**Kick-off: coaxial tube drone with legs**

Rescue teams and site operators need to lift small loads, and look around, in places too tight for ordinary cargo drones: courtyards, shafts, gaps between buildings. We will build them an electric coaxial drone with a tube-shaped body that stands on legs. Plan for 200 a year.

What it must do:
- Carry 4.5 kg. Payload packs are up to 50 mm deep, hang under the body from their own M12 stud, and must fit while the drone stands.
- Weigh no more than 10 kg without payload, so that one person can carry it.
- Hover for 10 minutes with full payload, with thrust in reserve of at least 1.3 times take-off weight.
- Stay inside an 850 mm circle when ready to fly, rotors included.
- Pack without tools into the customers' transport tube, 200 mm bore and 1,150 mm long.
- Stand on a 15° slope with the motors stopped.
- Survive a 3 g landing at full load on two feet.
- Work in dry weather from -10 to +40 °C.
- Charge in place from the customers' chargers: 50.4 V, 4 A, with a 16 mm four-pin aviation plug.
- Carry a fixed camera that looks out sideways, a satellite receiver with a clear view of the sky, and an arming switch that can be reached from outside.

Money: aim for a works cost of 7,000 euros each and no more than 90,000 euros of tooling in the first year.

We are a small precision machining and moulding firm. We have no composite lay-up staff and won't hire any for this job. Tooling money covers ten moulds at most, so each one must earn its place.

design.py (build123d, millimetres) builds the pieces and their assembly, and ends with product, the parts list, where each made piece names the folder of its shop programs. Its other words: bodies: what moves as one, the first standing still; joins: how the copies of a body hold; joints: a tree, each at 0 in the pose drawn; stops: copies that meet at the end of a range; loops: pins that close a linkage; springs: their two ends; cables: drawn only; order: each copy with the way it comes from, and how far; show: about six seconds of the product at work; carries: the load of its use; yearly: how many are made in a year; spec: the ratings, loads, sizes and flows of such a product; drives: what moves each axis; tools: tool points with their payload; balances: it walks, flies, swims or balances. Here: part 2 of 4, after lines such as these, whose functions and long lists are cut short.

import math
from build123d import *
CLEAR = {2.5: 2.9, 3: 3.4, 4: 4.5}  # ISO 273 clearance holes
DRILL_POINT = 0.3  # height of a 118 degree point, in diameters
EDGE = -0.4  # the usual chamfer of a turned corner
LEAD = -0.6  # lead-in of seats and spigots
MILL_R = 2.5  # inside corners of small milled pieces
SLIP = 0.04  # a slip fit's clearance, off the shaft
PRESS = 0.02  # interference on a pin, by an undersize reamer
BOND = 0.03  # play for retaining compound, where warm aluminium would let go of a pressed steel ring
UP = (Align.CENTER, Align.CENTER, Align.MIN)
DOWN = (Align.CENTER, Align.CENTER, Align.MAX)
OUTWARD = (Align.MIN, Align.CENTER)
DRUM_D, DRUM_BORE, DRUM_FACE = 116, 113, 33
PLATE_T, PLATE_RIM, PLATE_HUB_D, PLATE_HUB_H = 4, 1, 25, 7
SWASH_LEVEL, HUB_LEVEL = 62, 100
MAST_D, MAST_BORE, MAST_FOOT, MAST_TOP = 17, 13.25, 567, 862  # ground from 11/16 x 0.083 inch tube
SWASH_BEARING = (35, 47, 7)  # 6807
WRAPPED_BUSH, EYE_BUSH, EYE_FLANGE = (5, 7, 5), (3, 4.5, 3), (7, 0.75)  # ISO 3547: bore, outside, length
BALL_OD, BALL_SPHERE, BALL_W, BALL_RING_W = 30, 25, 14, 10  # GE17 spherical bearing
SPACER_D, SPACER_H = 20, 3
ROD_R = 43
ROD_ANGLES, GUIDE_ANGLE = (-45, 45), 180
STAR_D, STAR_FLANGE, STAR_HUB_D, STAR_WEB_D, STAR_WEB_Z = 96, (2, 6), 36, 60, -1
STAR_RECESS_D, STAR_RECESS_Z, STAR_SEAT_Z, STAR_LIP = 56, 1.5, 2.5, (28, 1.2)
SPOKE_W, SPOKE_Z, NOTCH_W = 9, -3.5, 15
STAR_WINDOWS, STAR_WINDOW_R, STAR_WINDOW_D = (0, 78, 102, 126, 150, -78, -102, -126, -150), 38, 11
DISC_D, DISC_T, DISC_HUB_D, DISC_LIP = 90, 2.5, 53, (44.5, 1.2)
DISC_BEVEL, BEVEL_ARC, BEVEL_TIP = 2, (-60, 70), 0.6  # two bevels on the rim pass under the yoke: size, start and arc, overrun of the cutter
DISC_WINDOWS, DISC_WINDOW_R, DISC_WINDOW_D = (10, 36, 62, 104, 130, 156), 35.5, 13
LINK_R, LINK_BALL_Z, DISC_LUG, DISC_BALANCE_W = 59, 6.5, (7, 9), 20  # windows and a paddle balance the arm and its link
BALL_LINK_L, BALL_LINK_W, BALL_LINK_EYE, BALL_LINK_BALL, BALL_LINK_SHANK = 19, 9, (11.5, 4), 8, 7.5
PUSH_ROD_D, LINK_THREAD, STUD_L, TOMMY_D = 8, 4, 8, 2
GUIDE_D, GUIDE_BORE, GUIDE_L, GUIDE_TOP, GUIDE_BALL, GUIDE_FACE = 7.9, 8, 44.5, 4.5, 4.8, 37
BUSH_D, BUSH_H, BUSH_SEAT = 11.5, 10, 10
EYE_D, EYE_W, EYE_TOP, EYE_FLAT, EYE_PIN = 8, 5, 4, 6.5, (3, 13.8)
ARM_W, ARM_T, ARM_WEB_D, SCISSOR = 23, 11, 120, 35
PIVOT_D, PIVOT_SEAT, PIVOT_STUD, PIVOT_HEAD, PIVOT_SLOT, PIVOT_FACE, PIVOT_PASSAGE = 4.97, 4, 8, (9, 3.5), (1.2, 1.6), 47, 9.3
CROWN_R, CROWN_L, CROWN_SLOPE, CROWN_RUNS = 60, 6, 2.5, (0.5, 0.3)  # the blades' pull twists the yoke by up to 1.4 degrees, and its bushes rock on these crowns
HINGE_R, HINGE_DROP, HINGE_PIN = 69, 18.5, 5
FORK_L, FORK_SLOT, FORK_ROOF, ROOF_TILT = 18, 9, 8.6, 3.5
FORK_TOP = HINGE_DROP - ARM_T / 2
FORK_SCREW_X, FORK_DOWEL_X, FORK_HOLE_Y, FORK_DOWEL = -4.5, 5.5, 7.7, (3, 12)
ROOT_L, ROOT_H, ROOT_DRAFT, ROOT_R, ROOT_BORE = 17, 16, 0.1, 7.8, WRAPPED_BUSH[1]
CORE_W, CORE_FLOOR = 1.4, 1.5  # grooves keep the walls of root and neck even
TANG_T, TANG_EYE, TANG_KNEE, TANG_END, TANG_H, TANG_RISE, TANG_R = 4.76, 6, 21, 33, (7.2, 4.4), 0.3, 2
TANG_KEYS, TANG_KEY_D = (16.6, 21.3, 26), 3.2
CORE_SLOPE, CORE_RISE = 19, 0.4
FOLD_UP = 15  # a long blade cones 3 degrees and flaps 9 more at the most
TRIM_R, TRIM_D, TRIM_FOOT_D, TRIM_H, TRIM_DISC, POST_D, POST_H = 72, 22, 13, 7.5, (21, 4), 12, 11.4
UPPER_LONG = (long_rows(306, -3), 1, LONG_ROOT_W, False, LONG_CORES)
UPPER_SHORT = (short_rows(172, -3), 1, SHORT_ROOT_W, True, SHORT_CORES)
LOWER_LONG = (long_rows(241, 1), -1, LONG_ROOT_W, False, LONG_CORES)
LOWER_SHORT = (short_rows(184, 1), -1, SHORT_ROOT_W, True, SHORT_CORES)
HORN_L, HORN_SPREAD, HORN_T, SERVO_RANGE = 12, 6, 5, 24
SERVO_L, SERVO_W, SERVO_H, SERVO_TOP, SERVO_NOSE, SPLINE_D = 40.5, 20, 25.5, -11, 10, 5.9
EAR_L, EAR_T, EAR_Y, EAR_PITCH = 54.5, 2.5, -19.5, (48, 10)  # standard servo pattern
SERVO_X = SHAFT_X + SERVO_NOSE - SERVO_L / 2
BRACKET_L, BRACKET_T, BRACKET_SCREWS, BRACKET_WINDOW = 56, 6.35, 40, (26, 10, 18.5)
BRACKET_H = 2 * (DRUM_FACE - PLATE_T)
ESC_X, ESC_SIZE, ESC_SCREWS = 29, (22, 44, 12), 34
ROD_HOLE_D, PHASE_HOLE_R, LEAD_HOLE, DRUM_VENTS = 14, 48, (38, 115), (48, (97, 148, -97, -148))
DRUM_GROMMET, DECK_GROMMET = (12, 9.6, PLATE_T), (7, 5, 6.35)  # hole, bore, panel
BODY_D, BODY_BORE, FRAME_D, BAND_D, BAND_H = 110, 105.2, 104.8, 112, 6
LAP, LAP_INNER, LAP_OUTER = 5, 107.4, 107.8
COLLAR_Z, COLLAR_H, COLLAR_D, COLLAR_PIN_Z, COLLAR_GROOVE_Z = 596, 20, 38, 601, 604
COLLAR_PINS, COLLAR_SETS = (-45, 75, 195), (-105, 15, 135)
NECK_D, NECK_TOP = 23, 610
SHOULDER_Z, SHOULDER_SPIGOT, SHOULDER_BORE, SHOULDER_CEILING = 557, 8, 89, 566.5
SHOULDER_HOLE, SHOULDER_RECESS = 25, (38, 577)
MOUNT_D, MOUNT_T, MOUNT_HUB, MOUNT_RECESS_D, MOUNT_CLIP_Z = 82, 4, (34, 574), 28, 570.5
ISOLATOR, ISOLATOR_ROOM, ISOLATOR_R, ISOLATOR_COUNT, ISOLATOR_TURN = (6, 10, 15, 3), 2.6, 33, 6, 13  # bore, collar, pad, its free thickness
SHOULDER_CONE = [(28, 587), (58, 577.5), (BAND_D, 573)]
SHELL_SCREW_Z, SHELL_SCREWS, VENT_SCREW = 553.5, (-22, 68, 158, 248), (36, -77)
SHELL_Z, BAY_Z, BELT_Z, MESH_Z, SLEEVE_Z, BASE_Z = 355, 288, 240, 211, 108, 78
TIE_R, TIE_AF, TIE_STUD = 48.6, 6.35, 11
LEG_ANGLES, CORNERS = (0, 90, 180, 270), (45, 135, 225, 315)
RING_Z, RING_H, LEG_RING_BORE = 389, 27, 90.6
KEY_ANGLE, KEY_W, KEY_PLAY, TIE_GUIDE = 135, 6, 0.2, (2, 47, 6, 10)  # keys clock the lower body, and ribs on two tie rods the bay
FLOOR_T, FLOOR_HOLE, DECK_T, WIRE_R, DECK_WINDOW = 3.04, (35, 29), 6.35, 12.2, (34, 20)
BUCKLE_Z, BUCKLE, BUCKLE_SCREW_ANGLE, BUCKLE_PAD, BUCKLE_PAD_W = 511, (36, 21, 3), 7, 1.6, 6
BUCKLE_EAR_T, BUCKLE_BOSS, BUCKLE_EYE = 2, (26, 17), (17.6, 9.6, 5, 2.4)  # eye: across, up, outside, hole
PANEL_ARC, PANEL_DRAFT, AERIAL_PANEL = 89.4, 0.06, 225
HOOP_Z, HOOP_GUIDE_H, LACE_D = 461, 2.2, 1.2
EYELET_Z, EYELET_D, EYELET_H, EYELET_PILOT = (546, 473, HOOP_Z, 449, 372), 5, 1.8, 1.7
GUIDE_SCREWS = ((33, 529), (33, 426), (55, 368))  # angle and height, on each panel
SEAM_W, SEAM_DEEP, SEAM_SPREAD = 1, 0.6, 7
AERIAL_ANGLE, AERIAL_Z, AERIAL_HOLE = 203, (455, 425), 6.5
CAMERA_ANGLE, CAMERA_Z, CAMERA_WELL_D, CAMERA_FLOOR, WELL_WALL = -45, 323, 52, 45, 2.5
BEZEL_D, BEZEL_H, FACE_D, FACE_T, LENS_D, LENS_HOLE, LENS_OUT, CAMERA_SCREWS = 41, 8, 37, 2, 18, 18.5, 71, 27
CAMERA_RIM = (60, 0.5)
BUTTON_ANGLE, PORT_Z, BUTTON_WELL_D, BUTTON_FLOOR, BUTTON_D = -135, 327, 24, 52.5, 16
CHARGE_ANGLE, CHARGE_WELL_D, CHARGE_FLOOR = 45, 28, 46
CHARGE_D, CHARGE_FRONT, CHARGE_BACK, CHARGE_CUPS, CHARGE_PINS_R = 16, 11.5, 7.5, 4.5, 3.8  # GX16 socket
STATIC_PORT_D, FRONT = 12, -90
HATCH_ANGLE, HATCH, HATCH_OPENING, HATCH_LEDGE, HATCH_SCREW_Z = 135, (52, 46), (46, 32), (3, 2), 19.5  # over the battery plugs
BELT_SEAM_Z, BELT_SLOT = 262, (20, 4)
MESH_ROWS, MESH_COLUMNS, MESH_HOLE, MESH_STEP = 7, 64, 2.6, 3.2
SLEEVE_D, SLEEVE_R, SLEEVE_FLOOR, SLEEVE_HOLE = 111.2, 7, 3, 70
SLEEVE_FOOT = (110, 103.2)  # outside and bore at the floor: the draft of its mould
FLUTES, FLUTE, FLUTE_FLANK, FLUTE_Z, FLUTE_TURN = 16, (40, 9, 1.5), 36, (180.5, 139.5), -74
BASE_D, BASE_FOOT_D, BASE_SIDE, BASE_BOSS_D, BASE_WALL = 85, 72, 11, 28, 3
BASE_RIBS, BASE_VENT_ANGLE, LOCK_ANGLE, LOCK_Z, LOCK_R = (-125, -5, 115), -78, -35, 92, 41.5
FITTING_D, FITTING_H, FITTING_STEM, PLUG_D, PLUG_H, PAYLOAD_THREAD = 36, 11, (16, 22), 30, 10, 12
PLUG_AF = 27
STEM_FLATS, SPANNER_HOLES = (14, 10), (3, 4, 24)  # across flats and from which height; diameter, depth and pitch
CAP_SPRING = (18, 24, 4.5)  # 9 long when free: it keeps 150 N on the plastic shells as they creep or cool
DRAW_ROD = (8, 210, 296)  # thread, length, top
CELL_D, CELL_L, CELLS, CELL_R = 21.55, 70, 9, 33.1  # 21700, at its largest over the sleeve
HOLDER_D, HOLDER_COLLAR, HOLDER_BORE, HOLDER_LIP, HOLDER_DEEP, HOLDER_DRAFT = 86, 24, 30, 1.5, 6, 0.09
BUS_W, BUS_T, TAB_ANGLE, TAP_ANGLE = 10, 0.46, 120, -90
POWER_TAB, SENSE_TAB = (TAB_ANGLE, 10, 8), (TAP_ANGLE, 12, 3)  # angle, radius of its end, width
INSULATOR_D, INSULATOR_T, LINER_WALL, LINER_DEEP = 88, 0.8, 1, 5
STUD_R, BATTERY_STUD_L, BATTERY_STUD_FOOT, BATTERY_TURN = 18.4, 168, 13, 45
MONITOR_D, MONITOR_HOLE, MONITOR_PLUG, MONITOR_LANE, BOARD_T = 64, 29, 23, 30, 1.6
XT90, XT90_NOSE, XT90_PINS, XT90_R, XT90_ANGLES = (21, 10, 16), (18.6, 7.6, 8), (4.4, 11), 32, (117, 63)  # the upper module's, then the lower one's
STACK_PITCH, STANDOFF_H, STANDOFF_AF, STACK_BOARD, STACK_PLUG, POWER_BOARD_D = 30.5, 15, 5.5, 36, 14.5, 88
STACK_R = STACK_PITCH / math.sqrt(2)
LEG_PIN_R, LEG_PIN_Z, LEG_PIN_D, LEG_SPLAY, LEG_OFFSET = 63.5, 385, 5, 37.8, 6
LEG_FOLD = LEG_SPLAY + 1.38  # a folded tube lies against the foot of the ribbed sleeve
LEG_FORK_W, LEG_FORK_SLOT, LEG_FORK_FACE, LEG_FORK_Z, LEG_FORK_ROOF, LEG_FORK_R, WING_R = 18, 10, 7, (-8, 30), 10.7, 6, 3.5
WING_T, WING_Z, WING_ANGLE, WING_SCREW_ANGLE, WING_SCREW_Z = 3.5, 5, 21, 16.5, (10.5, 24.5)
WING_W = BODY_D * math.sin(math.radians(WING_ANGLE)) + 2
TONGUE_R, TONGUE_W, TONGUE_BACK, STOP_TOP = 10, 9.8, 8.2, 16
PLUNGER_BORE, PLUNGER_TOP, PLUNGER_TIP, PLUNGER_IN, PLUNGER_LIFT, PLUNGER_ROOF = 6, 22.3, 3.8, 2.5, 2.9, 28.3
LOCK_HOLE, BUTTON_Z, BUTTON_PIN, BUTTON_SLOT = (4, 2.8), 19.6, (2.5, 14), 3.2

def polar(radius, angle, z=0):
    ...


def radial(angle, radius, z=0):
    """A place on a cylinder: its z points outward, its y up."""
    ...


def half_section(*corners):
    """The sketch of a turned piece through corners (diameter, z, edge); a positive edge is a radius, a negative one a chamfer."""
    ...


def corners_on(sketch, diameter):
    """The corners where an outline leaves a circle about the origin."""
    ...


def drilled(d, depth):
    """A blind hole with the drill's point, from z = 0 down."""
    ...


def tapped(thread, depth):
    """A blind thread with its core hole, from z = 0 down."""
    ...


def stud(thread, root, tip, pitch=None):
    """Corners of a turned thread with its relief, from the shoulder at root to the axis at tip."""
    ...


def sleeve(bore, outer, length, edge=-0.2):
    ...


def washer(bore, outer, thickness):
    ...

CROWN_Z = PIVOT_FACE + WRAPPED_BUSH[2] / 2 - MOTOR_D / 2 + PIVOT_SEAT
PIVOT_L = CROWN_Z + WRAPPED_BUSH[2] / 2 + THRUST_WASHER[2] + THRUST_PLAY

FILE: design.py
def make_pivot_screw():
    (head, high), (slot, deep), slope = PIVOT_HEAD, PIVOT_SLOT, math.radians(CROWN_SLOPE)
    apex = PIVOT_D + 2 * CROWN_R * (1 / math.cos(slope) - 1)
    waist, low, top = apex - CROWN_L * math.tan(slope), CROWN_Z - CROWN_L / 2, CROWN_Z + CROWN_L / 2
    with BuildPart() as part:
        shank = [(PIVOT_D, 0), (PIVOT_D, low - CROWN_RUNS[0]), (waist, low), (apex, CROWN_Z, CROWN_R), (waist, top), (PIVOT_D, top + CROWN_RUNS[1]), (PIVOT_D, PIVOT_L)]
        revolve(half_section(*stud(4, 0, -PIVOT_STUD)[::-1], *shank, (head, PIVOT_L), (head, PIVOT_L + high, EDGE), (0, PIVOT_L + high)), Axis.Z)
        with Locations((0, 0, PIVOT_L + high)):
            Box(2 * head, slot, deep, align=DOWN, mode=Mode.SUBTRACT)
    return part.part


FORK_SCREWS = [Pos(FORK_SCREW_X, side * FORK_HOLE_Y, FORK_TOP) for side in (1, -1)]
FORK_PIN = Pos(FORK_DOWEL_X, FORK_HOLE_Y, FORK_TOP)
FORK_THREAD_L, FORK_DOWEL_IN = 8.2, 6
ROOF = Rot(0, -ROOF_TILT, 0) * Pos(0, 0, FORK_ROOF)


def make_blade_fork():
    with BuildPart() as part:
        with BuildSketch(Plane.XZ):
            Circle(FORK_L / 2)
            Rectangle(FORK_L, FORK_TOP, align=(Align.CENTER, Align.MIN))
            Circle(HINGE_PIN / 2, mode=Mode.SUBTRACT)
        extrude(amount=ARM_W / 2, both=True)
        chamfer(part.edges().filter_by(GeomType.CIRCLE).group_by(SortBy.RADIUS)[0], -EDGE)
        with Locations(ROOF):
            Box(2 * FORK_L, FORK_SLOT, 2 * FORK_L, align=DOWN, mode=Mode.SUBTRACT)
        with Locations(*FORK_SCREWS):
            add(tapped(4, FORK_THREAD_L), mode=Mode.SUBTRACT)
        with Locations(FORK_PIN):
            add(drilled(FORK_DOWEL[0] - PRESS, FORK_DOWEL_IN + 1), mode=Mode.SUBTRACT)
    return part.part


def chord_ends(row, hand):
    """Leading and trailing edge of a blade's section."""
    x, lead, trail, _, pitch = row
    return [Vector(x, hand * y, y * math.tan(math.radians(pitch))) for y in (lead, trail)]


def aerofoil(row, hand):
    """A cambered section with a blunt trailing edge; its thickness is measured along z, so that it leaves a mould."""
    nose, tail = chord_ends(row, hand)
    thick = row[3]
    blunt = max(0.8, 0.6 * thick - 2)
    points = []
    for step in range(-8, 9):
        share = (step / 8) ** 2
        half = step / 8 * ((thick / 2 - 0.29 * blunt) * 2.6 * (1 - share) + blunt / 2)
        camber = min(0.8 * thick, 0.08 * (nose - tail).length) * share * (1 - share)
        points.append(nose + (tail - nose) * share + Vector(0, 0, camber + half))
    with BuildLine() as outline:
        add(Edge.make_spline(points, parameters=list(range(len(points)))))
        Line(points[-1], points[0])
    return Face(outline.wire())


def blade_runs(rows):
    """The sections of the shank, of the neck and of the outer blade."""
    return [run for run in (rows[:4], rows[3:7], rows[6:]) if len(run) > 1]


def root_outline():
    """The land on top meets the fork's roof flat at the upper stop, and the square corner behind meets it at the lower one."""
    x, z, land = ROOT_L / 2, ROOT_H / 2, math.radians(FOLD_UP - ROOF_TILT)
    front, top = (x - ROOT_DRAFT, (FORK_ROOF - (x - ROOT_DRAFT) * math.sin(land)) / math.cos(land)), ((FORK_ROOF - z * math.cos(land)) / math.sin(land), z)
    with BuildSketch() as sketch:
        Polygon((x, 0), front, top, (ROOT_DRAFT - x, z), (-x, 0), (ROOT_DRAFT - x, -z), (x - ROOT_DRAFT, -z), align=None)
        fillet(sketch.vertices().filter_by(lambda v: v.X * v.Y < -1), ROOT_R)
    return sketch.sketch


TANG_HOLES = [(x, TANG_RISE, TANG_T) for x in TANG_KEYS]


def blade_tang(bore):
    """Its eye has the outline of the root at both stops, so they are steel; the nylon loops round the eye and locks through the holes in the tail."""
    first, last = TANG_H
    tail = [(0, 0, first), (TANG_KNEE, TANG_RISE, first), (TANG_END, TANG_RISE, last)]
    with BuildPart() as part:
        with BuildSketch() as outline:
            add(root_outline())
            with Locations((TANG_EYE, 0)):
                Rectangle(ROOT_L, 2 * ROOT_H, align=OUTWARD, mode=Mode.SUBTRACT)
            with Locations((-TANG_EYE, -ROOT_BORE / 2)):
                RectangleRounded(ROOT_L, ROOT_H, TANG_R, align=(Align.MAX, Align.MIN), mode=Mode.SUBTRACT)
            Polygon(*[(x, y - high / 2) for x, y, high in tail], *[(x, y + high / 2) for x, y, high in tail[::-1]], align=None)
            fillet(outline.vertices().group_by(Axis.X)[-1], 1.5)
            fillet(outline.vertices().filter_by(lambda v: abs(v.X - TANG_EYE) < 0.01 and abs(v.Y) < 0.6 * first), TANG_R)
            Circle(bore / 2, mode=Mode.SUBTRACT)
        extrude(amount=TANG_T)
        with Locations(*TANG_HOLES):
            Hole(TANG_KEY_D / 2)
    return part.part


def make_blade_tang():
    return blade_tang(ROOT_BORE)


TANG_PLACE = Rot(90, 0, 0) * Pos(0, 0, -TANG_T / 2)


def blade(rows, hand, root_w, short, cores, bored=True):
    y, z = root_w / 2, ROOT_H / 2
    with BuildPart() as part:
        extrude(Plane.XZ * root_outline(), root_w, both=True)
        with BuildSketch(Plane.YZ):
            Polygon((y, 0), (y - 2 * ROOT_DRAFT, 2 * z), (2 * ROOT_DRAFT - y, 2 * z), (-y, 0), (2 * ROOT_DRAFT - y, -2 * z), (y - 2 * ROOT_DRAFT, -2 * z), align=None)
        extrude(amount=ROOT_L, both=True, mode=Mode.INTERSECT)
        for run in blade_runs(rows):
            loft([aerofoil(row, hand) for row in run], ruled=short)
        if not short:
            add(TANG_PLACE * make_blade_tang(), mode=Mode.SUBTRACT)
        for across, start, end in cores:
            for way in (1, -1):
                floor = across * math.tan(math.radians(CORE_SLOPE)) + CORE_RISE + way * CORE_FLOOR
                with BuildSketch(Plane((start, hand * across, floor), z_dir=(0, 0, way), x_dir=(1, 0, 0))):
                    Rectangle(end - start, CORE_W, align=OUTWARD)
                extrude(amount=ROOT_H, taper=-1, mode=Mode.SUBTRACT)
        if bored:
            Cylinder(ROOT_BORE / 2, 2 * root_w, rotation=(90, 0, 0), mode=Mode.SUBTRACT)
    return part.part


def make_upper_long_blade():
    return blade(*UPPER_LONG)


def make_upper_short_blade():
    return blade(*UPPER_SHORT)


def make_lower_long_blade():
    return blade(*LOWER_LONG)


def make_lower_short_blade():
    return blade(*LOWER_SHORT)


def make_trim_weight():
    with BuildPart() as part:
        revolve(half_section((CLEAR[4], 0), (TRIM_FOOT_D, 0), (TRIM_FOOT_D, 2.5), (TRIM_D, 2.5, EDGE), (TRIM_D, TRIM_H, EDGE), (CLEAR[4], TRIM_H)), Axis.Z)
    return part.part


def make_trim_disc():
    return sleeve(CLEAR[4], *TRIM_DISC, EDGE)


def make_counterweight():
    return sleeve(CLEAR[4], POST_D, POST_H, EDGE)


# ---------------------------------------------------------------- swashplates and their links
STAR_TOP = STAR_SEAT_Z + SWASH_BEARING[2]
LINK_FACE = ROD_R - BALL_LINK_W / 2
SPOKES = [(ROD_ANGLES[0], LINK_FACE), (ROD_ANGLES[1], LINK_FACE), (GUIDE_ANGLE, GUIDE_FACE)]
SPOKE_HOLES = [radial(turn, face) for turn, face in SPOKES]
SPOKE_THREAD_L = 6
DISC_HOLE = Pos(0, LINK_R) * radial(180, -BALL_LINK_W / 2, LINK_BALL_Z)
EYE_L = HUB_LEVEL - SWASH_LEVEL - LINK_BALL_Z - BALL_LINK_L
PUSH_ROD_L = SWASH_LEVEL - HORN_SPREAD - 2 * BALL_LINK_L
TOMMY_HOLE = radial(0, PUSH_ROD_D / 2, PUSH_ROD_L / 4)


def star_spokes(hub_d):
    with BuildSketch() as sketch:
        Circle(hub_d / 2)
        for turn, face in SPOKES:
            with PolarLocations(0, 1, turn):
                Rectangle(face, SPOKE_W, align=OUTWARD)
        fillet(corners_on(sketch, hub_d), MILL_R)
    return sketch.sketch


def make_swash_star():
    seat, race, (lip_d, lip_t), ring = SWASH_BEARING[0] - BOND, BALL_OD + BOND, STAR_LIP, BALL_RING_W / 2
    with BuildPart() as part:
        extrude(Pos(0, 0, SPOKE_Z) * star_spokes(STAR_HUB_D), STAR_WEB_Z - SPOKE_Z)
        extrude(Pos(0, 0, STAR_WEB_Z) * star_spokes(STAR_WEB_D), STAR_FLANGE[0] - STAR_WEB_Z)
        revolve(half_section((0, STAR_FLANGE[0]), (STAR_D, STAR_FLANGE[0], EDGE), (STAR_D, STAR_FLANGE[1], EDGE), (0, STAR_FLANGE[1])), Axis.Z)
        revolve(half_section((0, -ring), (STAR_HUB_D - 1, -ring, EDGE), (STAR_HUB_D - 1, SPOKE_Z), (0, SPOKE_Z)), Axis.Z)
        with Locations((0, 0, STAR_RECESS_Z)):
            Cylinder(STAR_RECESS_D / 2, STAR_TOP, align=UP, mode=Mode.SUBTRACT)
        revolve(half_section((0, STAR_RECESS_Z), (seat + 3, STAR_RECESS_Z), (seat + 3, STAR_SEAT_Z), (seat, STAR_SEAT_Z), (seat, STAR_TOP, EDGE), (0, STAR_TOP)), Axis.Z)
        bore = [(race - 2 * LEAD, -ring), (race, -ring - LEAD), (race, ring), (lip_d, ring), (lip_d, ring + lip_t), (BALL_OD + 1, ring + lip_t), (BALL_OD + 1, STAR_TOP)]
        revolve(half_section((0, -ring), *bore, (0, STAR_TOP)), Axis.Z, mode=Mode.SUBTRACT)
        with BuildSketch(Plane.XY.offset(STAR_FLANGE[0])):
            for turn, face in SPOKES:
                with PolarLocations(face, 1, turn):
                    RectangleRounded(STAR_D / 4, NOTCH_W, MILL_R, align=OUTWARD)
            with Locations(*[polar(STAR_WINDOW_R, turn) for turn in STAR_WINDOWS]):
                Circle(STAR_WINDOW_D / 2)
        extrude(amount=STAR_TOP, mode=Mode.SUBTRACT)
        with Locations(*SPOKE_HOLES):
            add(tapped(3, SPOKE_THREAD_L), mode=Mode.SUBTRACT)
    return part.part


def make_swash_disc():
    lip_d, lip_t = DISC_LIP
    lug = (BALL_LINK_W / 2 + DISC_LUG[0] / 2, LINK_R)
    with BuildPart() as part:
        with BuildSketch(Plane.XY.offset(STAR_TOP)) as web:
            Circle(DISC_D / 2)
            with Locations((lug[0], 0)):
                Rectangle(DISC_LUG[0], LINK_R, align=(Align.CENTER, Align.MIN))
            Rectangle(DISC_BALANCE_W, LINK_R + DISC_LUG[1] / 2, align=(Align.CENTER, Align.MAX))
            fillet(corners_on(web, DISC_D), 2 * MILL_R)
            with Locations(*[polar(DISC_WINDOW_R, turn) for turn in DISC_WINDOWS]):
                Circle(DISC_WINDOW_D / 2, mode=Mode.SUBTRACT)
        extrude(amount=-DISC_T)
        start, arc = BEVEL_ARC
        for half in (0, 180):
            with BuildLine(mode=Mode.PRIVATE) as run:
                CenterArc((0, 0), DISC_D / 2 + BEVEL_TIP, start + half, arc)
            with BuildSketch(Plane.XY.offset(STAR_TOP)):
                SlotArc(run.edge(), 2 * (DISC_BEVEL + BEVEL_TIP))
            extrude(amount=-DISC_BEVEL - BEVEL_TIP / 2, taper=45, mode=Mode.SUBTRACT)
        with BuildSketch(Plane.XY.offset(STAR_SEAT_Z)):
            Circle(DISC_HUB_D / 2)
            with Locations(lug):
                Rectangle(*DISC_LUG)
        extrude(amount=SWASH_BEARING[2] + lip_t)
        seat = SWASH_BEARING[1] + BOND
        bore = [(seat - 2 * EDGE, STAR_SEAT_Z), (seat, STAR_SEAT_Z - EDGE), (seat, STAR_TOP), (lip_d, STAR_TOP), (lip_d, STAR_TOP + lip_t)]
        revolve(half_section((0, STAR_SEAT_Z), *bore, (0, STAR_TOP + lip_t)), Axis.Z, mode=Mode.SUBTRACT)
        with Locations(DISC_HOLE):
            Cylinder(1.5, DISC_LUG[0], align=DOWN, mode=Mode.SUBTRACT)
    return part.part


def make_swash_spacer():
    return sleeve(MAST_D + 0.1, SPACER_D, SPACER_H)


def make_pitch_eye():
    """Its stud also drives the swash disc round, so it is steel."""
    with BuildPart() as part:
        revolve(half_section(*stud(LINK_THREAD, -EYE_L, -EYE_L - STUD_L)[::-1], (EYE_D, -EYE_L, EDGE), (EYE_D, EYE_TOP, -1), (0, EYE_TOP)), Axis.Z)
        with Locations((0, 0, -EYE_FLAT)):
            with GridLocations(EYE_W + EYE_D, 0, 2, 1):
                Box(EYE_D, EYE_D, EYE_FLAT + EYE_TOP, align=UP, mode=Mode.SUBTRACT)
        Cylinder(EYE_BUSH[1] / 2, EYE_D, rotation=(0, 90, 0), mode=Mode.SUBTRACT)
    return part.part


def make_push_rod():
    with BuildPart() as part:
        revolve(half_section(*stud(LINK_THREAD, 0, -STUD_L)[::-1], (PUSH_ROD_D, 0, LEAD), (PUSH_ROD_D, PUSH_ROD_L, LEAD), *stud(LINK_THREAD, PUSH_ROD_L, PUSH_ROD_L + STUD_L)), Axis.Z)
        with Locations(TOMMY_HOLE):
            Hole(TOMMY_D / 2, PUSH_ROD_D)
    return part.part


def make_guide_rod():
    with BuildPart() as part:
        revolve(half_section((0, GUIDE_TOP - GUIDE_L), (GUIDE_D, GUIDE_TOP - GUIDE_L, LEAD), (GUIDE_D, GUIDE_TOP, EDGE), (0, GUIDE_TOP)), Axis.Z)
        Cylinder(GUIDE_BALL / 2 + 0.05, 2 * GUIDE_D, rotation=(0, 90, 0), mode=Mode.SUBTRACT)
    return part.part


def make_guide_bush():
    seat = BUSH_SEAT + 0.045
    with BuildPart() as part:
        revolve(half_section((GUIDE_BORE, -PLATE_T), (seat, -PLATE_T, -0.3), (seat, 0), (BUSH_D, 0), (BUSH_D, BUSH_H, EDGE), (GUIDE_BORE, BUSH_H, EDGE)), Axis.Z)
    return part.part


# ---------------------------------------------------------------- drum
BRACKET_Y = EAR_Y - BRACKET_T / 2
BRACKET_FEET = [Pos(SERVO_X + side * BRACKET_SCREWS / 2, BRACKET_Y) for side in (1, -1)]
PLATE_SCREWS = [(flip * Rot(0, 0, ROD_ANGLES[0]) * foot).position for flip in (Rot(0, 0, 0), Rot(180, 0, 0)) for foot in BRACKET_FEET]
ESC_HOLES = [Vector(ESC_X, side * ESC_SCREWS / 2) for side in (1, -1)]
PLATE_PINS = [radial(turn, PLATE_HUB_D / 2, PLATE_HUB_H / 2) for turn in (90, 270)]
ROD_HOLES = [polar(ROD_R, turn) for turn in ROD_ANGLES]
WIRE_HOLES = [polar(PHASE_HOLE_R, 0), polar(*LEAD_HOLE)]
VENT_HOLES = [polar(DRUM_VENTS[0], turn) for turn in DRUM_VENTS[1]]
BRACKET_THREADS = [Pos(side * BRACKET_SCREWS / 2, 0, BRACKET_T / 2) * radial(turn, BRACKET_H / 2) for side in (1, -1) for turn in (90, 270)]
BRACKET_THREAD_L = 7


def make_drum_plate():
    bore, spigot = MAST_D + SLIP, DRUM_BORE - 0.15
    with BuildPart() as part:
        rim = [(spigot, -PLATE_T, LEAD), (spigot, -PLATE_RIM), (DRUM_D, -PLATE_RIM), (DRUM_D, 0, EDGE)]
        revolve(half_section((bore, -PLATE_T, EDGE), *rim, (PLATE_HUB_D, 0), (PLATE_HUB_D, PLATE_HUB_H, EDGE), (bore, PLATE_HUB_H, EDGE)), Axis.Z)
        with Locations(*ROD_HOLES):
            Hole(ROD_HOLE_D / 2)
        with Locations(*WIRE_HOLES, *VENT_HOLES):
            Hole(DRUM_GROMMET[0] / 2)
        with Locations(*PLATE_SCREWS, *ESC_HOLES):
            Hole(CLEAR[3] / 2)
        with Locations(polar(ROD_R, GUIDE_ANGLE)):
            Hole(BUSH_SEAT / 2)
        with Locations(*PLATE_PINS):
            Cylinder(2, 5, align=DOWN, mode=Mode.SUBTRACT)
    return part.part


def make_drum_sleeve():
    return sleeve(DRUM_BORE, DRUM_D, 2 * (DRUM_FACE - PLATE_RIM), -0.3)


def make_servo_bracket():
    with BuildPart() as part:
        with BuildSketch():
            Rectangle(BRACKET_L, BRACKET_H)
            RectangleRounded(SERVO_L + 0.6, SERVO_W + 0.6, 1.5, mode=Mode.SUBTRACT)
            with GridLocations(0, 2 * BRACKET_WINDOW[2], 1, 2):
                SlotOverall(*BRACKET_WINDOW[:2], mode=Mode.SUBTRACT)
            with GridLocations(*EAR_PITCH, 2, 2):
                Circle(1.5, mode=Mode.SUBTRACT)
        extrude(amount=BRACKET_T)
        with Locations(*BRACKET_THREADS):
            add(tapped(3, BRACKET_THREAD_L), mode=Mode.SUBTRACT)
    return part.part


# ---------------------------------------------------------------- frame
COLLAR_HOLES = [radial(turn, COLLAR_D / 2, COLLAR_PIN_Z - COLLAR_Z) for turn in COLLAR_PINS + COLLAR_SETS]
MOUNT_Z = SHOULDER_CEILING - ISOLATOR_ROOM - MOUNT_T
NECK_HOLES = [radial(turn, NECK_D / 2, COLLAR_PIN_Z - MOUNT_Z) for turn in COLLAR_PINS]
ISOLATOR_HOLES = [polar(ISOLATOR_R, ISOLATOR_TURN + 360 * k / ISOLATOR_COUNT) for k in range(ISOLATOR_COUNT)]
ISOLATOR_THREADS = [Pos(centre) * Pos(0, 0, SHOULDER_CEILING - SHOULDER_Z) * Rot(180, 0, 0) for centre in ISOLATOR_HOLES]
ISOLATOR_THREAD_L, FERRULE_L, VENT_HOLE_L = 7, MOUNT_T + 2 * ISOLATOR_ROOM, 11
SPIGOT_HOLES = [radial(turn, FRAME_D / 2, SHELL_SCREW_Z - SHOULDER_Z) for turn in SHELL_SCREWS]
TIE_HOLES = [Pos(polar(TIE_R, turn, -SHOULDER_SPIGOT)) * Rot(180, 0, 0) for turn in CORNERS]
CONE_SLOPE = math.atan2(SHOULDER_CONE[1][1] - SHOULDER_CONE[2][1], (SHOULDER_CONE[2][0] - SHOULDER_CONE[1][0]) / 2)
VENT_HOLE = Rot(0, 0, VENT_SCREW[1]) * Pos(VENT_SCREW[0], 0, SHOULDER_CONE[1][1] - SHOULDER_Z - (VENT_SCREW[0] - SHOULDER_CONE[1][0] / 2) * math.tan(CONE_SLOPE)) * Rot(0, math.degrees(CONE_SLOPE), 0)
TIE_THREAD_L = TIE_STUD + 1.5
UPPER_TIE_L = SHOULDER_Z - SHOULDER_SPIGOT - RING_Z - RING_H
FLOOR_Z = RING_Z - FLOOR_T
LOWER_TIE_L = FLOOR_Z - BAY_Z
WING_HOLES = [(turn + side * WING_SCREW_ANGLE, LEG_PIN_Z + z) for turn in LEG_ANGLES for side in (1, -1) for z in WING_SCREW_Z]
RING_THREADS = [radial(turn, FRAME_D / 2, z - RING_Z) for turn, z in WING_HOLES]
RING_TIES = [Pos(polar(TIE_R, turn)) * Rot(180, 0, 0) for turn in LEG_ANGLES]
RING_BORES = [polar(TIE_R, turn) for turn in CORNERS + (AERIAL_ANGLE,)]
MODULE_WAYS = (TAB_ANGLE, MONITOR_LANE, -TAB_ANGLE / 2)  # where a module's plus lead, monitor lead and minus lead leave it

DECK_WAYS = [polar(WIRE_R, BATTERY_TURN + 180 - turn) for turn in MODULE_WAYS]
STUD_HOLES = [polar(STUD_R, BATTERY_TURN + turn) for turn in (0, 180)]


def make_collar():
    groove, neck = COLLAR_GROOVE_Z - COLLAR_Z, NECK_TOP - COLLAR_Z
    with BuildPart() as part:
        outside = [(COLLAR_D, 0, -1), (COLLAR_D, groove), (COLLAR_D - 1.2, groove), (COLLAR_D - 1.2, groove + 0.9), (COLLAR_D, groove + 0.9), (COLLAR_D, COLLAR_H, 1.5)]
        revolve(half_section((NECK_D, 0, EDGE), *outside, (MAST_D + 0.1, COLLAR_H, EDGE), (MAST_D + 0.1, neck), (NECK_D, neck)), Axis.Z)
        with Locations(*COLLAR_HOLES):
            Hole(2, 9)
    return part.part


def make_shoulder():
    *cone, recess = [(d, z - SHOULDER_Z) for d, z in (*SHOULDER_CONE, SHOULDER_RECESS)]
    ceiling = SHOULDER_CEILING - SHOULDER_Z
    with BuildPart() as part:
        inside = [(SHOULDER_HOLE, cone[0][1], EDGE), (SHOULDER_HOLE, recess[1], EDGE), recess, (recess[0], ceiling, EDGE)]
        spigot = [(SHOULDER_BORE, ceiling, 2), (SHOULDER_BORE, -SHOULDER_SPIGOT, EDGE), (FRAME_D, -SHOULDER_SPIGOT, LEAD), (FRAME_D, 0), (BAND_D, 0, EDGE)]
        revolve(half_section(*inside, *spigot, (*cone[2], 8), (*cone[1], 18), cone[0]), Axis.Z)
        with Locations(*TIE_HOLES):
            add(tapped(4, TIE_THREAD_L), mode=Mode.SUBTRACT)
        with Locations(*ISOLATOR_THREADS):
            add(tapped(4, ISOLATOR_THREAD_L), mode=Mode.SUBTRACT)
        with Locations(*SPIGOT_HOLES, VENT_HOLE):
            Cylinder(1.5, VENT_HOLE_L, align=DOWN, mode=Mode.SUBTRACT)
    return part.part


def make_mast_mount():
    (hub, hub_top), top, clip = MOUNT_HUB, NECK_TOP - MOUNT_Z, MOUNT_CLIP_Z - MOUNT_Z
    neck, bore = NECK_D - SLIP, MAST_D + SLIP
    with BuildPart() as part:
        outside = [(MOUNT_D, 0, EDGE), (MOUNT_D, MOUNT_T, EDGE), (hub, MOUNT_T, 2), (hub, hub_top - MOUNT_Z, EDGE), (neck, hub_top - MOUNT_Z, 2), (neck, top, EDGE)]
        revolve(half_section((MOUNT_RECESS_D, 0, EDGE), *outside, (bore, top, EDGE), (bore, clip, -0.2), (MOUNT_RECESS_D, clip)), Axis.Z)
        with Locations(*ISOLATOR_HOLES):
            Hole(ISOLATOR[1] / 2)
        with Locations(*NECK_HOLES):
            Hole(2.05, 4)
    return part.part


def tie_rod(length):
    with BuildPart() as part:
        with BuildSketch():
            RegularPolygon(TIE_AF / 2, 6, major_radius=False)
        extrude(amount=-length)
        revolve(half_section((0, 0), *stud(4, 0, TIE_STUD)), Axis.Z)
        with Locations(Pos(0, 0, -length) * Rot(180, 0, 0)):
            add(tapped(4, TIE_THREAD_L), mode=Mode.SUBTRACT)
    return part.part


def make_upper_tie_rod():
    return tie_rod(UPPER_TIE_L)


def make_lower_tie_rod():
    return tie_rod(LOWER_TIE_L)


def make_leg_ring():
    with BuildPart() as part:
        add(sleeve(LEG_RING_BORE, FRAME_D, RING_H, EDGE))
        with Locations(*RING_BORES):
            Hole(2.15)
        with Locations(*RING_TIES):
            add(tapped(4, TIE_THREAD_L - 3), mode=Mode.SUBTRACT)
        with Locations(*RING_THREADS):
            Hole(1.5, 8)
    return part.part


def make_floor():
    with BuildPart() as part:
        with BuildSketch():
            Circle(FRAME_D / 2)
            SlotOverall(*FLOOR_HOLE, rotation=BATTERY_TURN + 90, mode=Mode.SUBTRACT)
            with Locations(*STUD_HOLES, *RING_BORES, *[polar(TIE_R, turn) for turn in LEG_ANGLES]):
                Circle(2.15, mode=Mode.SUBTRACT)
            with PolarLocations(DECK_WINDOW[0] + 1, 8, 22.5):
                Circle(DECK_WINDOW[1] / 2 - 2, mode=Mode.SUBTRACT)
        extrude(amount=FLOOR_T)
        with Locations((0, 0, FLOOR_T)):
            with PolarLocations(STACK_R, 4):
                CounterSinkHole(CLEAR[3] / 2, 3.4, counter_sink_angle=90)
    return part.part


def make_deck():
    with BuildPart() as part:
        with BuildSketch():
            Circle(FRAME_D / 2)
            Circle(DRAW_ROD[0] / 2, mode=Mode.SUBTRACT)
            with Locations(*STUD_HOLES, *[polar(TIE_R, turn) for turn in LEG_ANGLES]):
                Circle(2.15, mode=Mode.SUBTRACT)
            with Locations(*DECK_WAYS):
                Circle(DECK_GROMMET[0] / 2, mode=Mode.SUBTRACT)
            with PolarLocations(DECK_WINDOW[0], 8, 22.5):
                Circle(DECK_WINDOW[1] / 2, mode=Mode.SUBTRACT)
        extrude(amount=DECK_T)
    return part.part


def key_block(play=0):
    """The room of a key, from z = 0 up, at the back of the body."""
    with BuildPart() as part:
        Box(BODY_D / 2 - 0.5, KEY_W + 2 * play, LAP + 0.2, rotation=(0, 0, KEY_ANGLE), align=(Align.MIN, Align.CENTER, Align.MIN))
    return part.part


def shell_ring(height, notched=True):
    """A cover that laps over the one below it and enters the one above; a key in its foot fits the notch in the lap below."""
    foot = [(BODY_BORE, LAP + 0.2), (LAP_OUTER, LAP + 0.2), (LAP_OUTER, 0), (BODY_D, 0, -0.3)]
    with BuildPart() as part:
        add(key_block())
        Hole(BODY_BORE / 2)
        revolve(half_section(*foot, (BODY_D, height, -0.4), (LAP_INNER, height), (LAP_INNER, height + LAP, -0.3), (BODY_BORE, height + LAP)), Axis.Z)
        if notched:
            add(Pos(0, 0, height) * key_block(KEY_PLAY), mode=Mode.SUBTRACT)
    return part.part


FORK_HOOP_Z = LEG_PIN_Z + sum(WING_SCREW_Z) / 2
EYELETS = [(turn, z) for turn in CORNERS for z in EYELET_Z]
BUCKLE_HOLES = [(turn + side * BUCKLE_SCREW_ANGLE, BUCKLE_Z) for turn in LEG_ANGLES for side in (1, -1)]
GUIDE_HOLES = [(turn + angle, z) for turn in LEG_ANGLES for angle, z in GUIDE_SCREWS]


PANEL_H = SHOULDER_Z - SHELL_Z - 0.2


def on_panel(holes):
    """Those of some places (angle, z) round the body that lie on the first panel, in its own frame."""
    return [radial(turn - CORNERS[0], BODY_D / 2, z - SHELL_Z) for turn, z in holes if 0 < turn % 360 < 90]


PANEL_SCREWS, PANEL_PILOTS = on_panel([(turn, SHELL_SCREW_Z) for turn in SHELL_SCREWS]), on_panel(BUCKLE_HOLES + GUIDE_HOLES)
AERIAL_HOLES = [radial(AERIAL_ANGLE - AERIAL_PANEL, BODY_D / 2, z - SHELL_Z) for z in AERIAL_Z]


def panel_pads(high, *pads):
    """Raised patches (y, z, width, height) with their flanks along the mould's pull."""
    with BuildPart() as part:
        with BuildSketch(Plane.YZ.offset(BODY_D / 3)):
            for y, z, *size in pads:
                with Locations((y, z - SHELL_Z)):
                    Rectangle(*size)
        extrude(amount=BODY_D / 4, taper=1)
        add(washer(BODY_D - 1, BODY_D + 2 * high, PANEL_H), mode=Mode.INTERSECT)
    return part.part


def fork_notches():
    """The leg forks pass through both seams of a panel and bear on the leg ring itself."""
    with BuildPart() as part:
        with Locations((0, 0, LEG_PIN_Z + (WING_Z + LEG_FORK_Z[1]) / 2 - SHELL_Z)):
            with PolarLocations(BODY_D / 2, 2, -CORNERS[0], 180):
                Box(BODY_D / 4, WING_W + 0.6, LEG_FORK_Z[1] - WING_Z + 0.6)
    return part.part


def shell_panel(aerial=False, drilled=True):
    """A quarter of the laced upper body; x points outward through its middle."""
    r, top, step = BODY_D / 2, PANEL_H, BAND_H + 1
    with BuildPart() as part:
        foot = [(BODY_BORE, LAP + 0.2 + PANEL_DRAFT), (LAP_OUTER, LAP + 0.2), (LAP_OUTER, 0), (BAND_D, PANEL_DRAFT, LEAD), (BAND_D, step - 0.6), (BODY_D, step)]
        head = [(BODY_D, top - step), (BAND_D, top - step + 0.6), (BAND_D, top - PANEL_DRAFT, EDGE), (LAP_OUTER, top), (BODY_BORE, top - PANEL_DRAFT)]
        revolve(half_section(*foot, *head), Axis.Z)
        add(panel_pads(HOOP_GUIDE_H, (0, BUCKLE_Z, 4.6, 8.6), (0, FORK_HOOP_Z, 4.6, 8.6), (32, HOOP_Z, 10, 6.4)))
        for z in (z - SHELL_Z for z in (BUCKLE_Z, HOOP_Z, FORK_HOOP_Z)):
            revolve(half_section((BODY_D + 0.2, z - 0.7), (BODY_D + 8, z - 0.9), (BODY_D + 8, z + 0.9), (BODY_D + 0.2, z + 0.7)), Axis.Z, mode=Mode.SUBTRACT)
        add(panel_pads(BUCKLE_PAD, *[(side * 37, BUCKLE_Z, 11, BUCKLE_PAD_W) for side in (1, -1)]))
        with Locations(*[Pos(polar(r, side * SEAM_SPREAD, top / 2)) for side in (1, -1)]):
            Box(2 * SEAM_DEEP, SEAM_W, top - 2 * step - 2, mode=Mode.SUBTRACT)
        with Locations(*on_panel(EYELETS)):
            with Locations((0, 0, -1)):
                Cylinder(EYELET_D / 2, EYELET_H + 1, align=UP)
            Hole(EYELET_PILOT / 2, 4)
        add(fork_notches(), mode=Mode.SUBTRACT)
        with BuildSketch():
            Polygon((0, 0), *[tuple(polar(BODY_D, side * PANEL_ARC / 2))[:2] for side in (-1, 1)], align=None)
        extrude(amount=top, mode=Mode.INTERSECT)
        if drilled:
            with Locations(*PANEL_SCREWS):
                Hole(CLEAR[3] / 2, 4)
            with Locations(*PANEL_PILOTS):
                Hole(EYELET_PILOT / 2, 4)
        if aerial:
            with Locations(*AERIAL_HOLES):
                Hole(AERIAL_HOLE / 2, 4)
    return part.part


def make_shell_panel():
    return shell_panel()


def make_aerial_panel():
    return shell_panel(aerial=True)


def shell_patch(outline, inner, outer):
    """What lies between two diameters of the body behind an outline, looking along x."""
    with BuildPart() as part:
        extrude(Plane.YZ * outline, BODY_D)
        add(Pos(0, 0, -BODY_D / 2) * washer(inner, outer, BODY_D), mode=Mode.INTERSECT)
    return part.part


def rounded(width, height, radius=5):
    with BuildSketch() as sketch:
        RectangleRounded(width, height, radius)
    return sketch.sketch


def make_lace_buckle():
    (long, high, thick), (eye_y, eye_z, eye_d, eye_hole) = BUCKLE, BUCKLE_EYE
    with BuildPart() as recess:
        Cylinder(BODY_D / 2 + BUCKLE_PAD, BUCKLE_PAD_W + 0.4)
        Box(2 * BODY_D, 2 * long / 3, high, mode=Mode.INTERSECT)
    with BuildSketch() as ears:
        add(rounded(long, high))
        with GridLocations(2 * eye_y, 2 * eye_z, 2, 2):
            Circle(eye_d / 2)
            Circle(eye_hole / 2, mode=Mode.SUBTRACT)
    with BuildPart() as part:
        add(shell_patch(ears.sketch, BODY_D, BODY_D + 2 * BUCKLE_EAR_T))
        add(shell_patch(rounded(*BUCKLE_BOSS, 3), BODY_D, BODY_D + 2 * thick))
        add(recess.part, mode=Mode.SUBTRACT)
        with Locations(*[radial(side * BUCKLE_SCREW_ANGLE, BODY_D / 2 + thick) for side in (1, -1)]):
            Hole(1.2, 2 * thick)
    return part.part


CAMERA_PLACE = radial(CAMERA_ANGLE, CAMERA_FLOOR, CAMERA_Z - BAY_Z)
BUTTON_PLACE = radial(BUTTON_ANGLE, BUTTON_FLOOR, PORT_Z - BAY_Z)
CHARGE_PLACE = radial(CHARGE_ANGLE, CHARGE_FLOOR, PORT_Z - BAY_Z)
HATCH_PLACE = Rot(0, 0, HATCH_ANGLE) * Pos(0, 0, PORT_Z - BAY_Z)
HATCH_HOLES = [radial(0, BODY_D / 2, side * HATCH_SCREW_Z) for side in (1, -1)]


def make_bay_shell():
    height, (ledge, ledge_t), (rib_t, rib_r, rib_z, rib_h) = SHELL_Z - BAY_Z, HATCH_LEDGE, TIE_GUIDE
    tie = TIE_AF / math.cos(math.radians(30)) + 2 * KEY_PLAY
    with BuildSketch() as rim:
        Circle(CAMERA_RIM[0] / 2)
    with BuildPart() as wells:
        for place, d in ((CAMERA_PLACE, CAMERA_WELL_D), (BUTTON_PLACE, BUTTON_WELL_D), (CHARGE_PLACE, CHARGE_WELL_D)):
            with Locations(place * Pos(0, 0, -WELL_WALL)):
                Cylinder(d / 2 + WELL_WALL, 20, align=UP)
        with PolarLocations(rib_r, 2, LEG_ANGLES[0]):
            with Locations(*[(0, side * (tie + rib_t) / 2, rib_z) for side in (1, -1)]):
                Box(BODY_D / 2 - rib_r, rib_t, rib_h, align=(Align.MIN, Align.CENTER, Align.MIN))
        Cylinder(BODY_D / 2 - 0.5, height, align=UP, mode=Mode.INTERSECT)
    with BuildPart() as part:
        add(shell_ring(height, notched=False))
        add(wells.part)
        with Locations(Rot(0, 0, CAMERA_ANGLE) * Pos(0, 0, CAMERA_Z - BAY_Z)):
            add(shell_patch(rim.sketch, BODY_D - 2, BODY_D + 2 * CAMERA_RIM[1]))
        with Locations(HATCH_PLACE):
            add(shell_patch(rounded(*[size + 2 * ledge for size in HATCH]), BODY_BORE - 2 * ledge_t, BODY_BORE + 1))
            with Locations(*HATCH_HOLES):
                Cylinder(3, 7, align=DOWN)
                Hole(EYELET_PILOT / 2, 8)
            add(shell_patch(rounded(*[size + 2 * KEY_PLAY for size in HATCH]), BODY_BORE, BAND_D), mode=Mode.SUBTRACT)
            add(shell_patch(rounded(*HATCH_OPENING), BODY_BORE - 4 * ledge_t, BAND_D), mode=Mode.SUBTRACT)
        with Locations(CAMERA_PLACE):
            Cone(CAMERA_WELL_D / 2 - 3, CAMERA_WELL_D / 2 + 1, 11, align=UP, mode=Mode.SUBTRACT)
            Hole(LENS_HOLE / 2, 2 * WELL_WALL)
            with GridLocations(CAMERA_SCREWS, 0, 2, 1):
                Hole(CLEAR[2.5] / 2, 2 * WELL_WALL)
        for place, well, d in ((BUTTON_PLACE, BUTTON_WELL_D, BUTTON_D), (CHARGE_PLACE, CHARGE_WELL_D, CHARGE_D)):
            with Locations(place):
                Cylinder(well / 2, 10, align=UP, mode=Mode.SUBTRACT)
                Hole(d / 2 + 0.15, 2 * WELL_WALL)
        with Locations(radial(FRONT, BODY_D / 2, PORT_Z - BAY_Z)):
            with Locations((0, 0, -0.6)):
                Cone(STATIC_PORT_D / 2 + 0.5, STATIC_PORT_D / 4, 2.4, align=UP)  # static port of the barometer
            Hole(0.8, 4)
    return part.part


def make_battery_hatch():
    with BuildPart() as part:
        add(shell_patch(rounded(*HATCH), BODY_BORE, BODY_D))
        with Locations(*HATCH_HOLES):
            Hole(1.2, 4)
    return part.part


def make_belt_shell():
    with BuildPart() as part:
        add(shell_ring(BAY_Z - BELT_Z))
        with Locations((0, 0, BELT_SEAM_Z - BELT_Z - SEAM_W / 2)):
            add(washer(BODY_D - 2 * SEAM_DEEP, BAND_D, SEAM_W), mode=Mode.SUBTRACT)
        with BuildSketch(Plane(radial(FRONT, BODY_D / 2, BELT_SEAM_Z - BELT_Z))):
            SlotOverall(*BELT_SLOT)
        extrude(amount=5, both=True, mode=Mode.SUBTRACT)
    return part.part


def make_mesh_band():
    first = LAP + 2.2
    with BuildPart() as part:
        add(shell_ring(BELT_Z - MESH_Z))
        with Locations(*[radial(360 * (column + 0.25 + row % 2 / 2) / MESH_COLUMNS, BODY_D / 2, first + row * MESH_STEP) for row in range(MESH_ROWS) for column in range(MESH_COLUMNS)]):
            Hole(MESH_HOLE / 2, 3)
    return part.part


CAP_KEY = Rot(0, 0, KEY_ANGLE) * Pos(SLEEVE_HOLE / 2, 0)


def sleeve_notches():
    """For the keys of the band above and the cap below, in the sleeve's own frame."""
    with BuildPart() as part:
        add(Pos(0, 0, MESH_Z - SLEEVE_Z) * key_block(KEY_PLAY))
        with Locations(CAP_KEY):
            Box(KEY_W + 2 * KEY_PLAY, KEY_W + 2 * KEY_PLAY, SLEEVE_FLOOR, align=UP)
    return Rot(0, 0, -FLUTE_TURN) * part.part


def make_ribbed_sleeve():
    height, (long, wide, deep) = MESH_Z - SLEEVE_Z, FLUTE
    with BuildPart() as flute:
        with BuildSketch(Plane.XY.offset(-deep)):
            SlotOverall(long - 1.2 * deep, wide - 1.2 * deep, rotation=90)
        extrude(amount=deep + 0.5, taper=-FLUTE_FLANK)
    with BuildPart() as part:
        top = [(SLEEVE_D, height, -0.8), (LAP_INNER, height), (LAP_INNER, height + LAP, -0.3), (BODY_BORE, height + LAP)]
        revolve(half_section((SLEEVE_HOLE, 0), (SLEEVE_FOOT[0], 0, SLEEVE_R), *top, (SLEEVE_FOOT[1], SLEEVE_FLOOR, SLEEVE_R - SLEEVE_FLOOR), (SLEEVE_HOLE, SLEEVE_FLOOR)), Axis.Z)
        add(sleeve_notches(), mode=Mode.SUBTRACT)
        with Locations(*[radial(360 * (k + 0.5) / FLUTES, SLEEVE_D / 2, z - SLEEVE_Z) for k in range(FLUTES) for z in FLUTE_Z]):
            add(flute.part, mode=Mode.SUBTRACT)
    return part.part


LOCK_PLACE = radial(LOCK_ANGLE, LOCK_R, LOCK_Z - BASE_Z)
TETHER_PLACE = radial(LOCK_ANGLE, BASE_FOOT_D / 2 + 3, 4.5)


def make_bottom_cap():
    height, bore, spigot = SLEEVE_Z - BASE_Z, FITTING_STEM[0] + 0.4, SLEEVE_HOLE - 0.4
    with BuildPart() as part:
        outside = [(BASE_FOOT_D, 0, 3), (BASE_D - 5, height - BASE_SIDE), (BASE_D, height - BASE_SIDE, 1.5), (BASE_D, height), (spigot, height), (spigot, height + SLEEVE_FLOOR, LEAD)]
        inside = [(spigot - 2 * BASE_WALL, height + SLEEVE_FLOOR), (spigot - 2 * BASE_WALL, 2 * BASE_WALL, 3), (BASE_BOSS_D, 2 * BASE_WALL, 3), (BASE_BOSS_D, FITTING_STEM[1]), (bore, FITTING_STEM[1])]
        pocket = [(bore, CAP_SPRING[2]), (CAP_SPRING[1] + 0.6, CAP_SPRING[2]), (CAP_SPRING[1] + 0.6, 0, LEAD)]
        revolve(half_section(*pocket, *outside, *inside), Axis.Z)
        with Locations(CAP_KEY * Pos(0, 0, height)):
            Box(KEY_W, KEY_W, SLEEVE_FLOOR, align=UP)
        for turn in BASE_RIBS:
            with BuildSketch(Plane(polar(0, 0), x_dir=polar(1, turn), z_dir=polar(1, turn - 90))):
                Polygon((BASE_FOOT_D / 2 - 2, 3), (BASE_FOOT_D / 2 + 3.5, 3), (BASE_D / 2 + 0.6, height - BASE_SIDE), (BASE_D / 2 + 0.6, height), (BASE_FOOT_D / 2 + 1, height), align=None)
            extrude(amount=5, both=True)
        with Locations(LOCK_PLACE):
            Cylinder(6, LOCK_R - BASE_BOSS_D / 2 + 2, align=DOWN)
            Hole(2.5, 9)
            Hole(2.15, LOCK_R)
        with Locations(TETHER_PLACE):
            Cylinder(3.5, 6, align=DOWN)
            Hole(EYELET_PILOT / 2, 7)
        with BuildSketch(Plane(radial(BASE_VENT_ANGLE, BASE_D / 2, height - 5))):
            Ellipse(9, 6)
            Rectangle(20, 10, align=(Align.CENTER, Align.MIN), mode=Mode.SUBTRACT)
        extrude(amount=-13, mode=Mode.SUBTRACT)
    return part.part


PLUG_STUD, PAYLOAD_THREAD_L, PAYLOAD_CORE = 15, 17, (10.2, 20)
DRAW_THREAD_Z = PAYLOAD_CORE[1] + DRILL_POINT * (PAYLOAD_CORE[0] - DRAW_ROD[0]) - FITTING_H
SPANNER_PLACES = [Pos(side * SPANNER_HOLES[2] / 2, 0, -FITTING_H) * Rot(180, 0, 0) for side in (1, -1)]


def hexagon(flats):
    with BuildSketch() as sketch:
        RegularPolygon(flats / 2, 6, major_radius=False, rotation=30)
    return sketch.sketch


def six_flats(flats, length):
    """What a mill takes off a round piece to leave a hexagon, from z = 0 up."""
    with BuildPart() as part:
        Cylinder(flats, length, align=UP)
        extrude(hexagon(flats), length, mode=Mode.SUBTRACT)
    return part.part


def make_bottom_fitting():
    """A pin spanner draws it up, and the lock screw bears on one of the flats of its stem."""
    (stem, top), (core, deep) = FITTING_STEM, PAYLOAD_CORE
    with BuildPart() as part:
        inside = [(DRAW_ROD[0], top), (DRAW_ROD[0], DRAW_THREAD_Z), (core, deep - FITTING_H), (core, PAYLOAD_THREAD_L - FITTING_H), (PAYLOAD_THREAD, PAYLOAD_THREAD_L - FITTING_H), (PAYLOAD_THREAD, -FITTING_H)]
        revolve(half_section((FITTING_D, -FITTING_H, -0.8), (FITTING_D, 0, EDGE), (stem, 0), (stem, top, LEAD), *inside), Axis.Z)
        add(Pos(0, 0, STEM_FLATS[1]) * six_flats(STEM_FLATS[0], top), mode=Mode.SUBTRACT)
        with Locations(*SPANNER_PLACES):
            add(drilled(*SPANNER_HOLES[:2]), mode=Mode.SUBTRACT)
    return part.part


def make_payload_plug():
    with BuildPart() as part:
        revolve(half_section((0, -PLUG_H), (PLUG_D, -PLUG_H, -1.2), (PLUG_D, 0, EDGE), *stud(PAYLOAD_THREAD, 0, PLUG_STUD)), Axis.Z)
        add(Pos(0, 0, -PLUG_H) * six_flats(PLUG_AF, PLUG_H), mode=Mode.SUBTRACT)
    return part.part


def make_camera_bezel():
    with BuildPart() as part:
        revolve(half_section((LENS_HOLE, 0), (BEZEL_D, 0, EDGE), (BEZEL_D, BEZEL_H, LEAD), (FACE_D, BEZEL_H), (FACE_D, BEZEL_H - FACE_T), (LENS_HOLE, BEZEL_H - FACE_T)), Axis.Z)
        with GridLocations(CAMERA_SCREWS, 0, 2, 1):
            Hole(CLEAR[2.5] / 2)
    return part.part


def make_camera_face():
    with BuildPart() as part:
        with BuildSketch():
            Circle(FACE_D / 2 - 0.25)
            Circle(LENS_HOLE / 2, mode=Mode.SUBTRACT)
            with GridLocations(CAMERA_SCREWS, 0, 2, 1):
                Circle(CLEAR[2.5] / 2, mode=Mode.SUBTRACT)
        extrude(amount=FACE_T)
    return part.part


# ---------------------------------------------------------------- battery and power board
def bus_outline(first, cells, tab, more=0):
    """An arc over neighbouring cells, with a tab toward the axis for its wire."""
    turn, end, width = tab
    with BuildSketch() as sketch:
        SlotArc(Edge.make_circle(CELL_R, start_angle=first, end_angle=first + 360 * (cells - 1) / CELLS), BUS_W + more)
        with PolarLocations(end, 1, turn):
            Rectangle(CELL_R - end, width + more, align=OUTWARD)
    return sketch.sketch


TERMINAL_BUS, LINK_BUS = (TAB_ANGLE - 360 / CELLS, 3, POWER_TAB), (TAB_ANGLE + 720 / CELLS, 6, SENSE_TAB)


def make_cell_holder():
    pocket, collar = CELL_D / 2 + 0.03, HOLDER_COLLAR / 2
    with BuildPart() as part:
        with BuildSketch():
            Circle(HOLDER_D / 2)
            with PolarLocations(CELL_R, CELLS):
                Circle(collar)
            Circle(HOLDER_BORE / 2, mode=Mode.SUBTRACT)
        extrude(amount=-HOLDER_LIP)
        with PolarLocations(CELL_R, CELLS):
            Cone(collar, collar - HOLDER_DRAFT, HOLDER_DEEP, align=UP)
        with PolarLocations(CELL_R, CELLS):
            Cone(pocket, pocket + HOLDER_DRAFT, HOLDER_DEEP, align=UP, mode=Mode.SUBTRACT)
        for bus in (TERMINAL_BUS, LINK_BUS):
            extrude(bus_outline(*bus, 1), HOLDER_LIP, dir=(0, 0, -1), mode=Mode.SUBTRACT)
        with PolarLocations(STUD_R, 2):
            Hole(2.2)
    return part.part


def make_terminal_bar():
    with BuildPart() as part:
        extrude(bus_outline(*TERMINAL_BUS), BUS_T, dir=(0, 0, -1))
    return part.part


def make_link_bar():
    with BuildPart() as part:
        extrude(bus_outline(*LINK_BUS), BUS_T, dir=(0, 0, -1))
    return part.part


def insulator(*holes):
    """A sheet that covers the bars of a brick, with the holes of the studs and others as (centre, diameter)."""
    with BuildPart() as part:
        with BuildSketch():
            Circle(INSULATOR_D / 2)
            for centre, d in (*holes, *[((side * STUD_R, 0), CLEAR[4]) for side in (1, -1)]):
                with Locations(centre):
                    Circle(d / 2, mode=Mode.SUBTRACT)
        extrude(amount=INSULATOR_T)
    return part.part


def make_brick_insulator():
    return insulator(((0, 0), MONITOR_HOLE))


def make_deck_liner():
    return insulator(((0, 0), DRAW_ROD[0] + 1), *[(polar(WIRE_R, turn), DECK_GROMMET[1]) for turn in MODULE_WAYS])


def make_floor_liner():
    """Its collar lines the opening in the floor, so that no battery lead can touch metal."""
    with BuildPart() as part:
        add(insulator())
        with BuildSketch():
            SlotOverall(*[size - 2 * KEY_PLAY for size in FLOOR_HOLE], rotation=90)
        extrude(amount=-LINER_DEEP)
        with BuildSketch():
            SlotOverall(*[size - 2 * (KEY_PLAY + LINER_WALL) for size in FLOOR_HOLE], rotation=90)
        extrude(amount=LINER_DEEP, both=True, mode=Mode.SUBTRACT)
        fillet(part.edges().group_by(Axis.Z)[0], 0.4 * LINER_WALL)
    return part.part


# where the plugs and wires meet the power board
XT90_PLACES = [Rot(0, 0, turn) * Pos(XT90_R, 0) * Rot(0, 0, -90) for turn in XT90_ANGLES]
BATTERY_PADS = [[(place * Pos(side * XT90_PINS[1] / 2, 0)).position for side in (-1, 1)] for place in XT90_PLACES]  # plus and minus of each module
SUPPLY_PADS, BUTTON_PADS = [Vector(1.6, -4.2), Vector(1.6, 4.2)], [Vector(-24, y) for y in (4, 0, -4)]
CHARGE_PADS, MONITOR_SOCKETS, MONITOR_SOCKET_H = [Vector(24.5, side * polar(CHARGE_PINS_R, 45).Y) for side in (1, -1)], [Vector(14, 8.3), Vector(-22, 11)], 6
LEAD_WAY, LEAD_PITCH, WIRE_HOLE, PIN_HOLE, BOARD_FLAT = (Vector(12.3, -1), 11, 4), 1.9, 3.2, 4.6, 41


def make_power_board():
    with BuildPart() as part:
        with BuildSketch():
            Circle(POWER_BOARD_D / 2)
            with Locations((0, BOARD_FLAT)):
                Rectangle(POWER_BOARD_D, POWER_BOARD_D, align=(Align.CENTER, Align.MIN), mode=Mode.SUBTRACT)  # the upper module's leads pass here
            with GridLocations(STACK_PITCH, STACK_PITCH, 2, 2):
                Circle(1.6, mode=Mode.SUBTRACT)
            with Locations(*SUPPLY_PADS):
                Circle(WIRE_HOLE / 2, mode=Mode.SUBTRACT)
            with Locations(*BATTERY_PADS[0], *BATTERY_PADS[1]):
                Circle(PIN_HOLE / 2, mode=Mode.SUBTRACT)
            with Locations(LEAD_WAY[0]):
                SlotOverall(*LEAD_WAY[1:], rotation=90, mode=Mode.SUBTRACT)
        extrude(amount=BOARD_T)
    return part.part


# ---------------------------------------------------------------- legs
AXIS_PLACE = Pos(-LEG_PIN_R, 0)  # the body's axis, seen from a leg's pin
WING_SCREWS = [AXIS_PLACE * radial(side * WING_SCREW_ANGLE, BODY_D / 2 + WING_T, z) for side in (1, -1) for z in WING_SCREW_Z]
LOCK_HOLES = [Rot(0, turn, 0) * Pos(0, 0, TONGUE_R) for turn in (LEG_SPLAY, LEG_SPLAY - LEG_FOLD)]
BUTTON_SLOT_Z = (BUTTON_Z - BUTTON_SLOT / 2 - 0.4, BUTTON_Z + PLUNGER_LIFT + BUTTON_PIN[0] / 2)
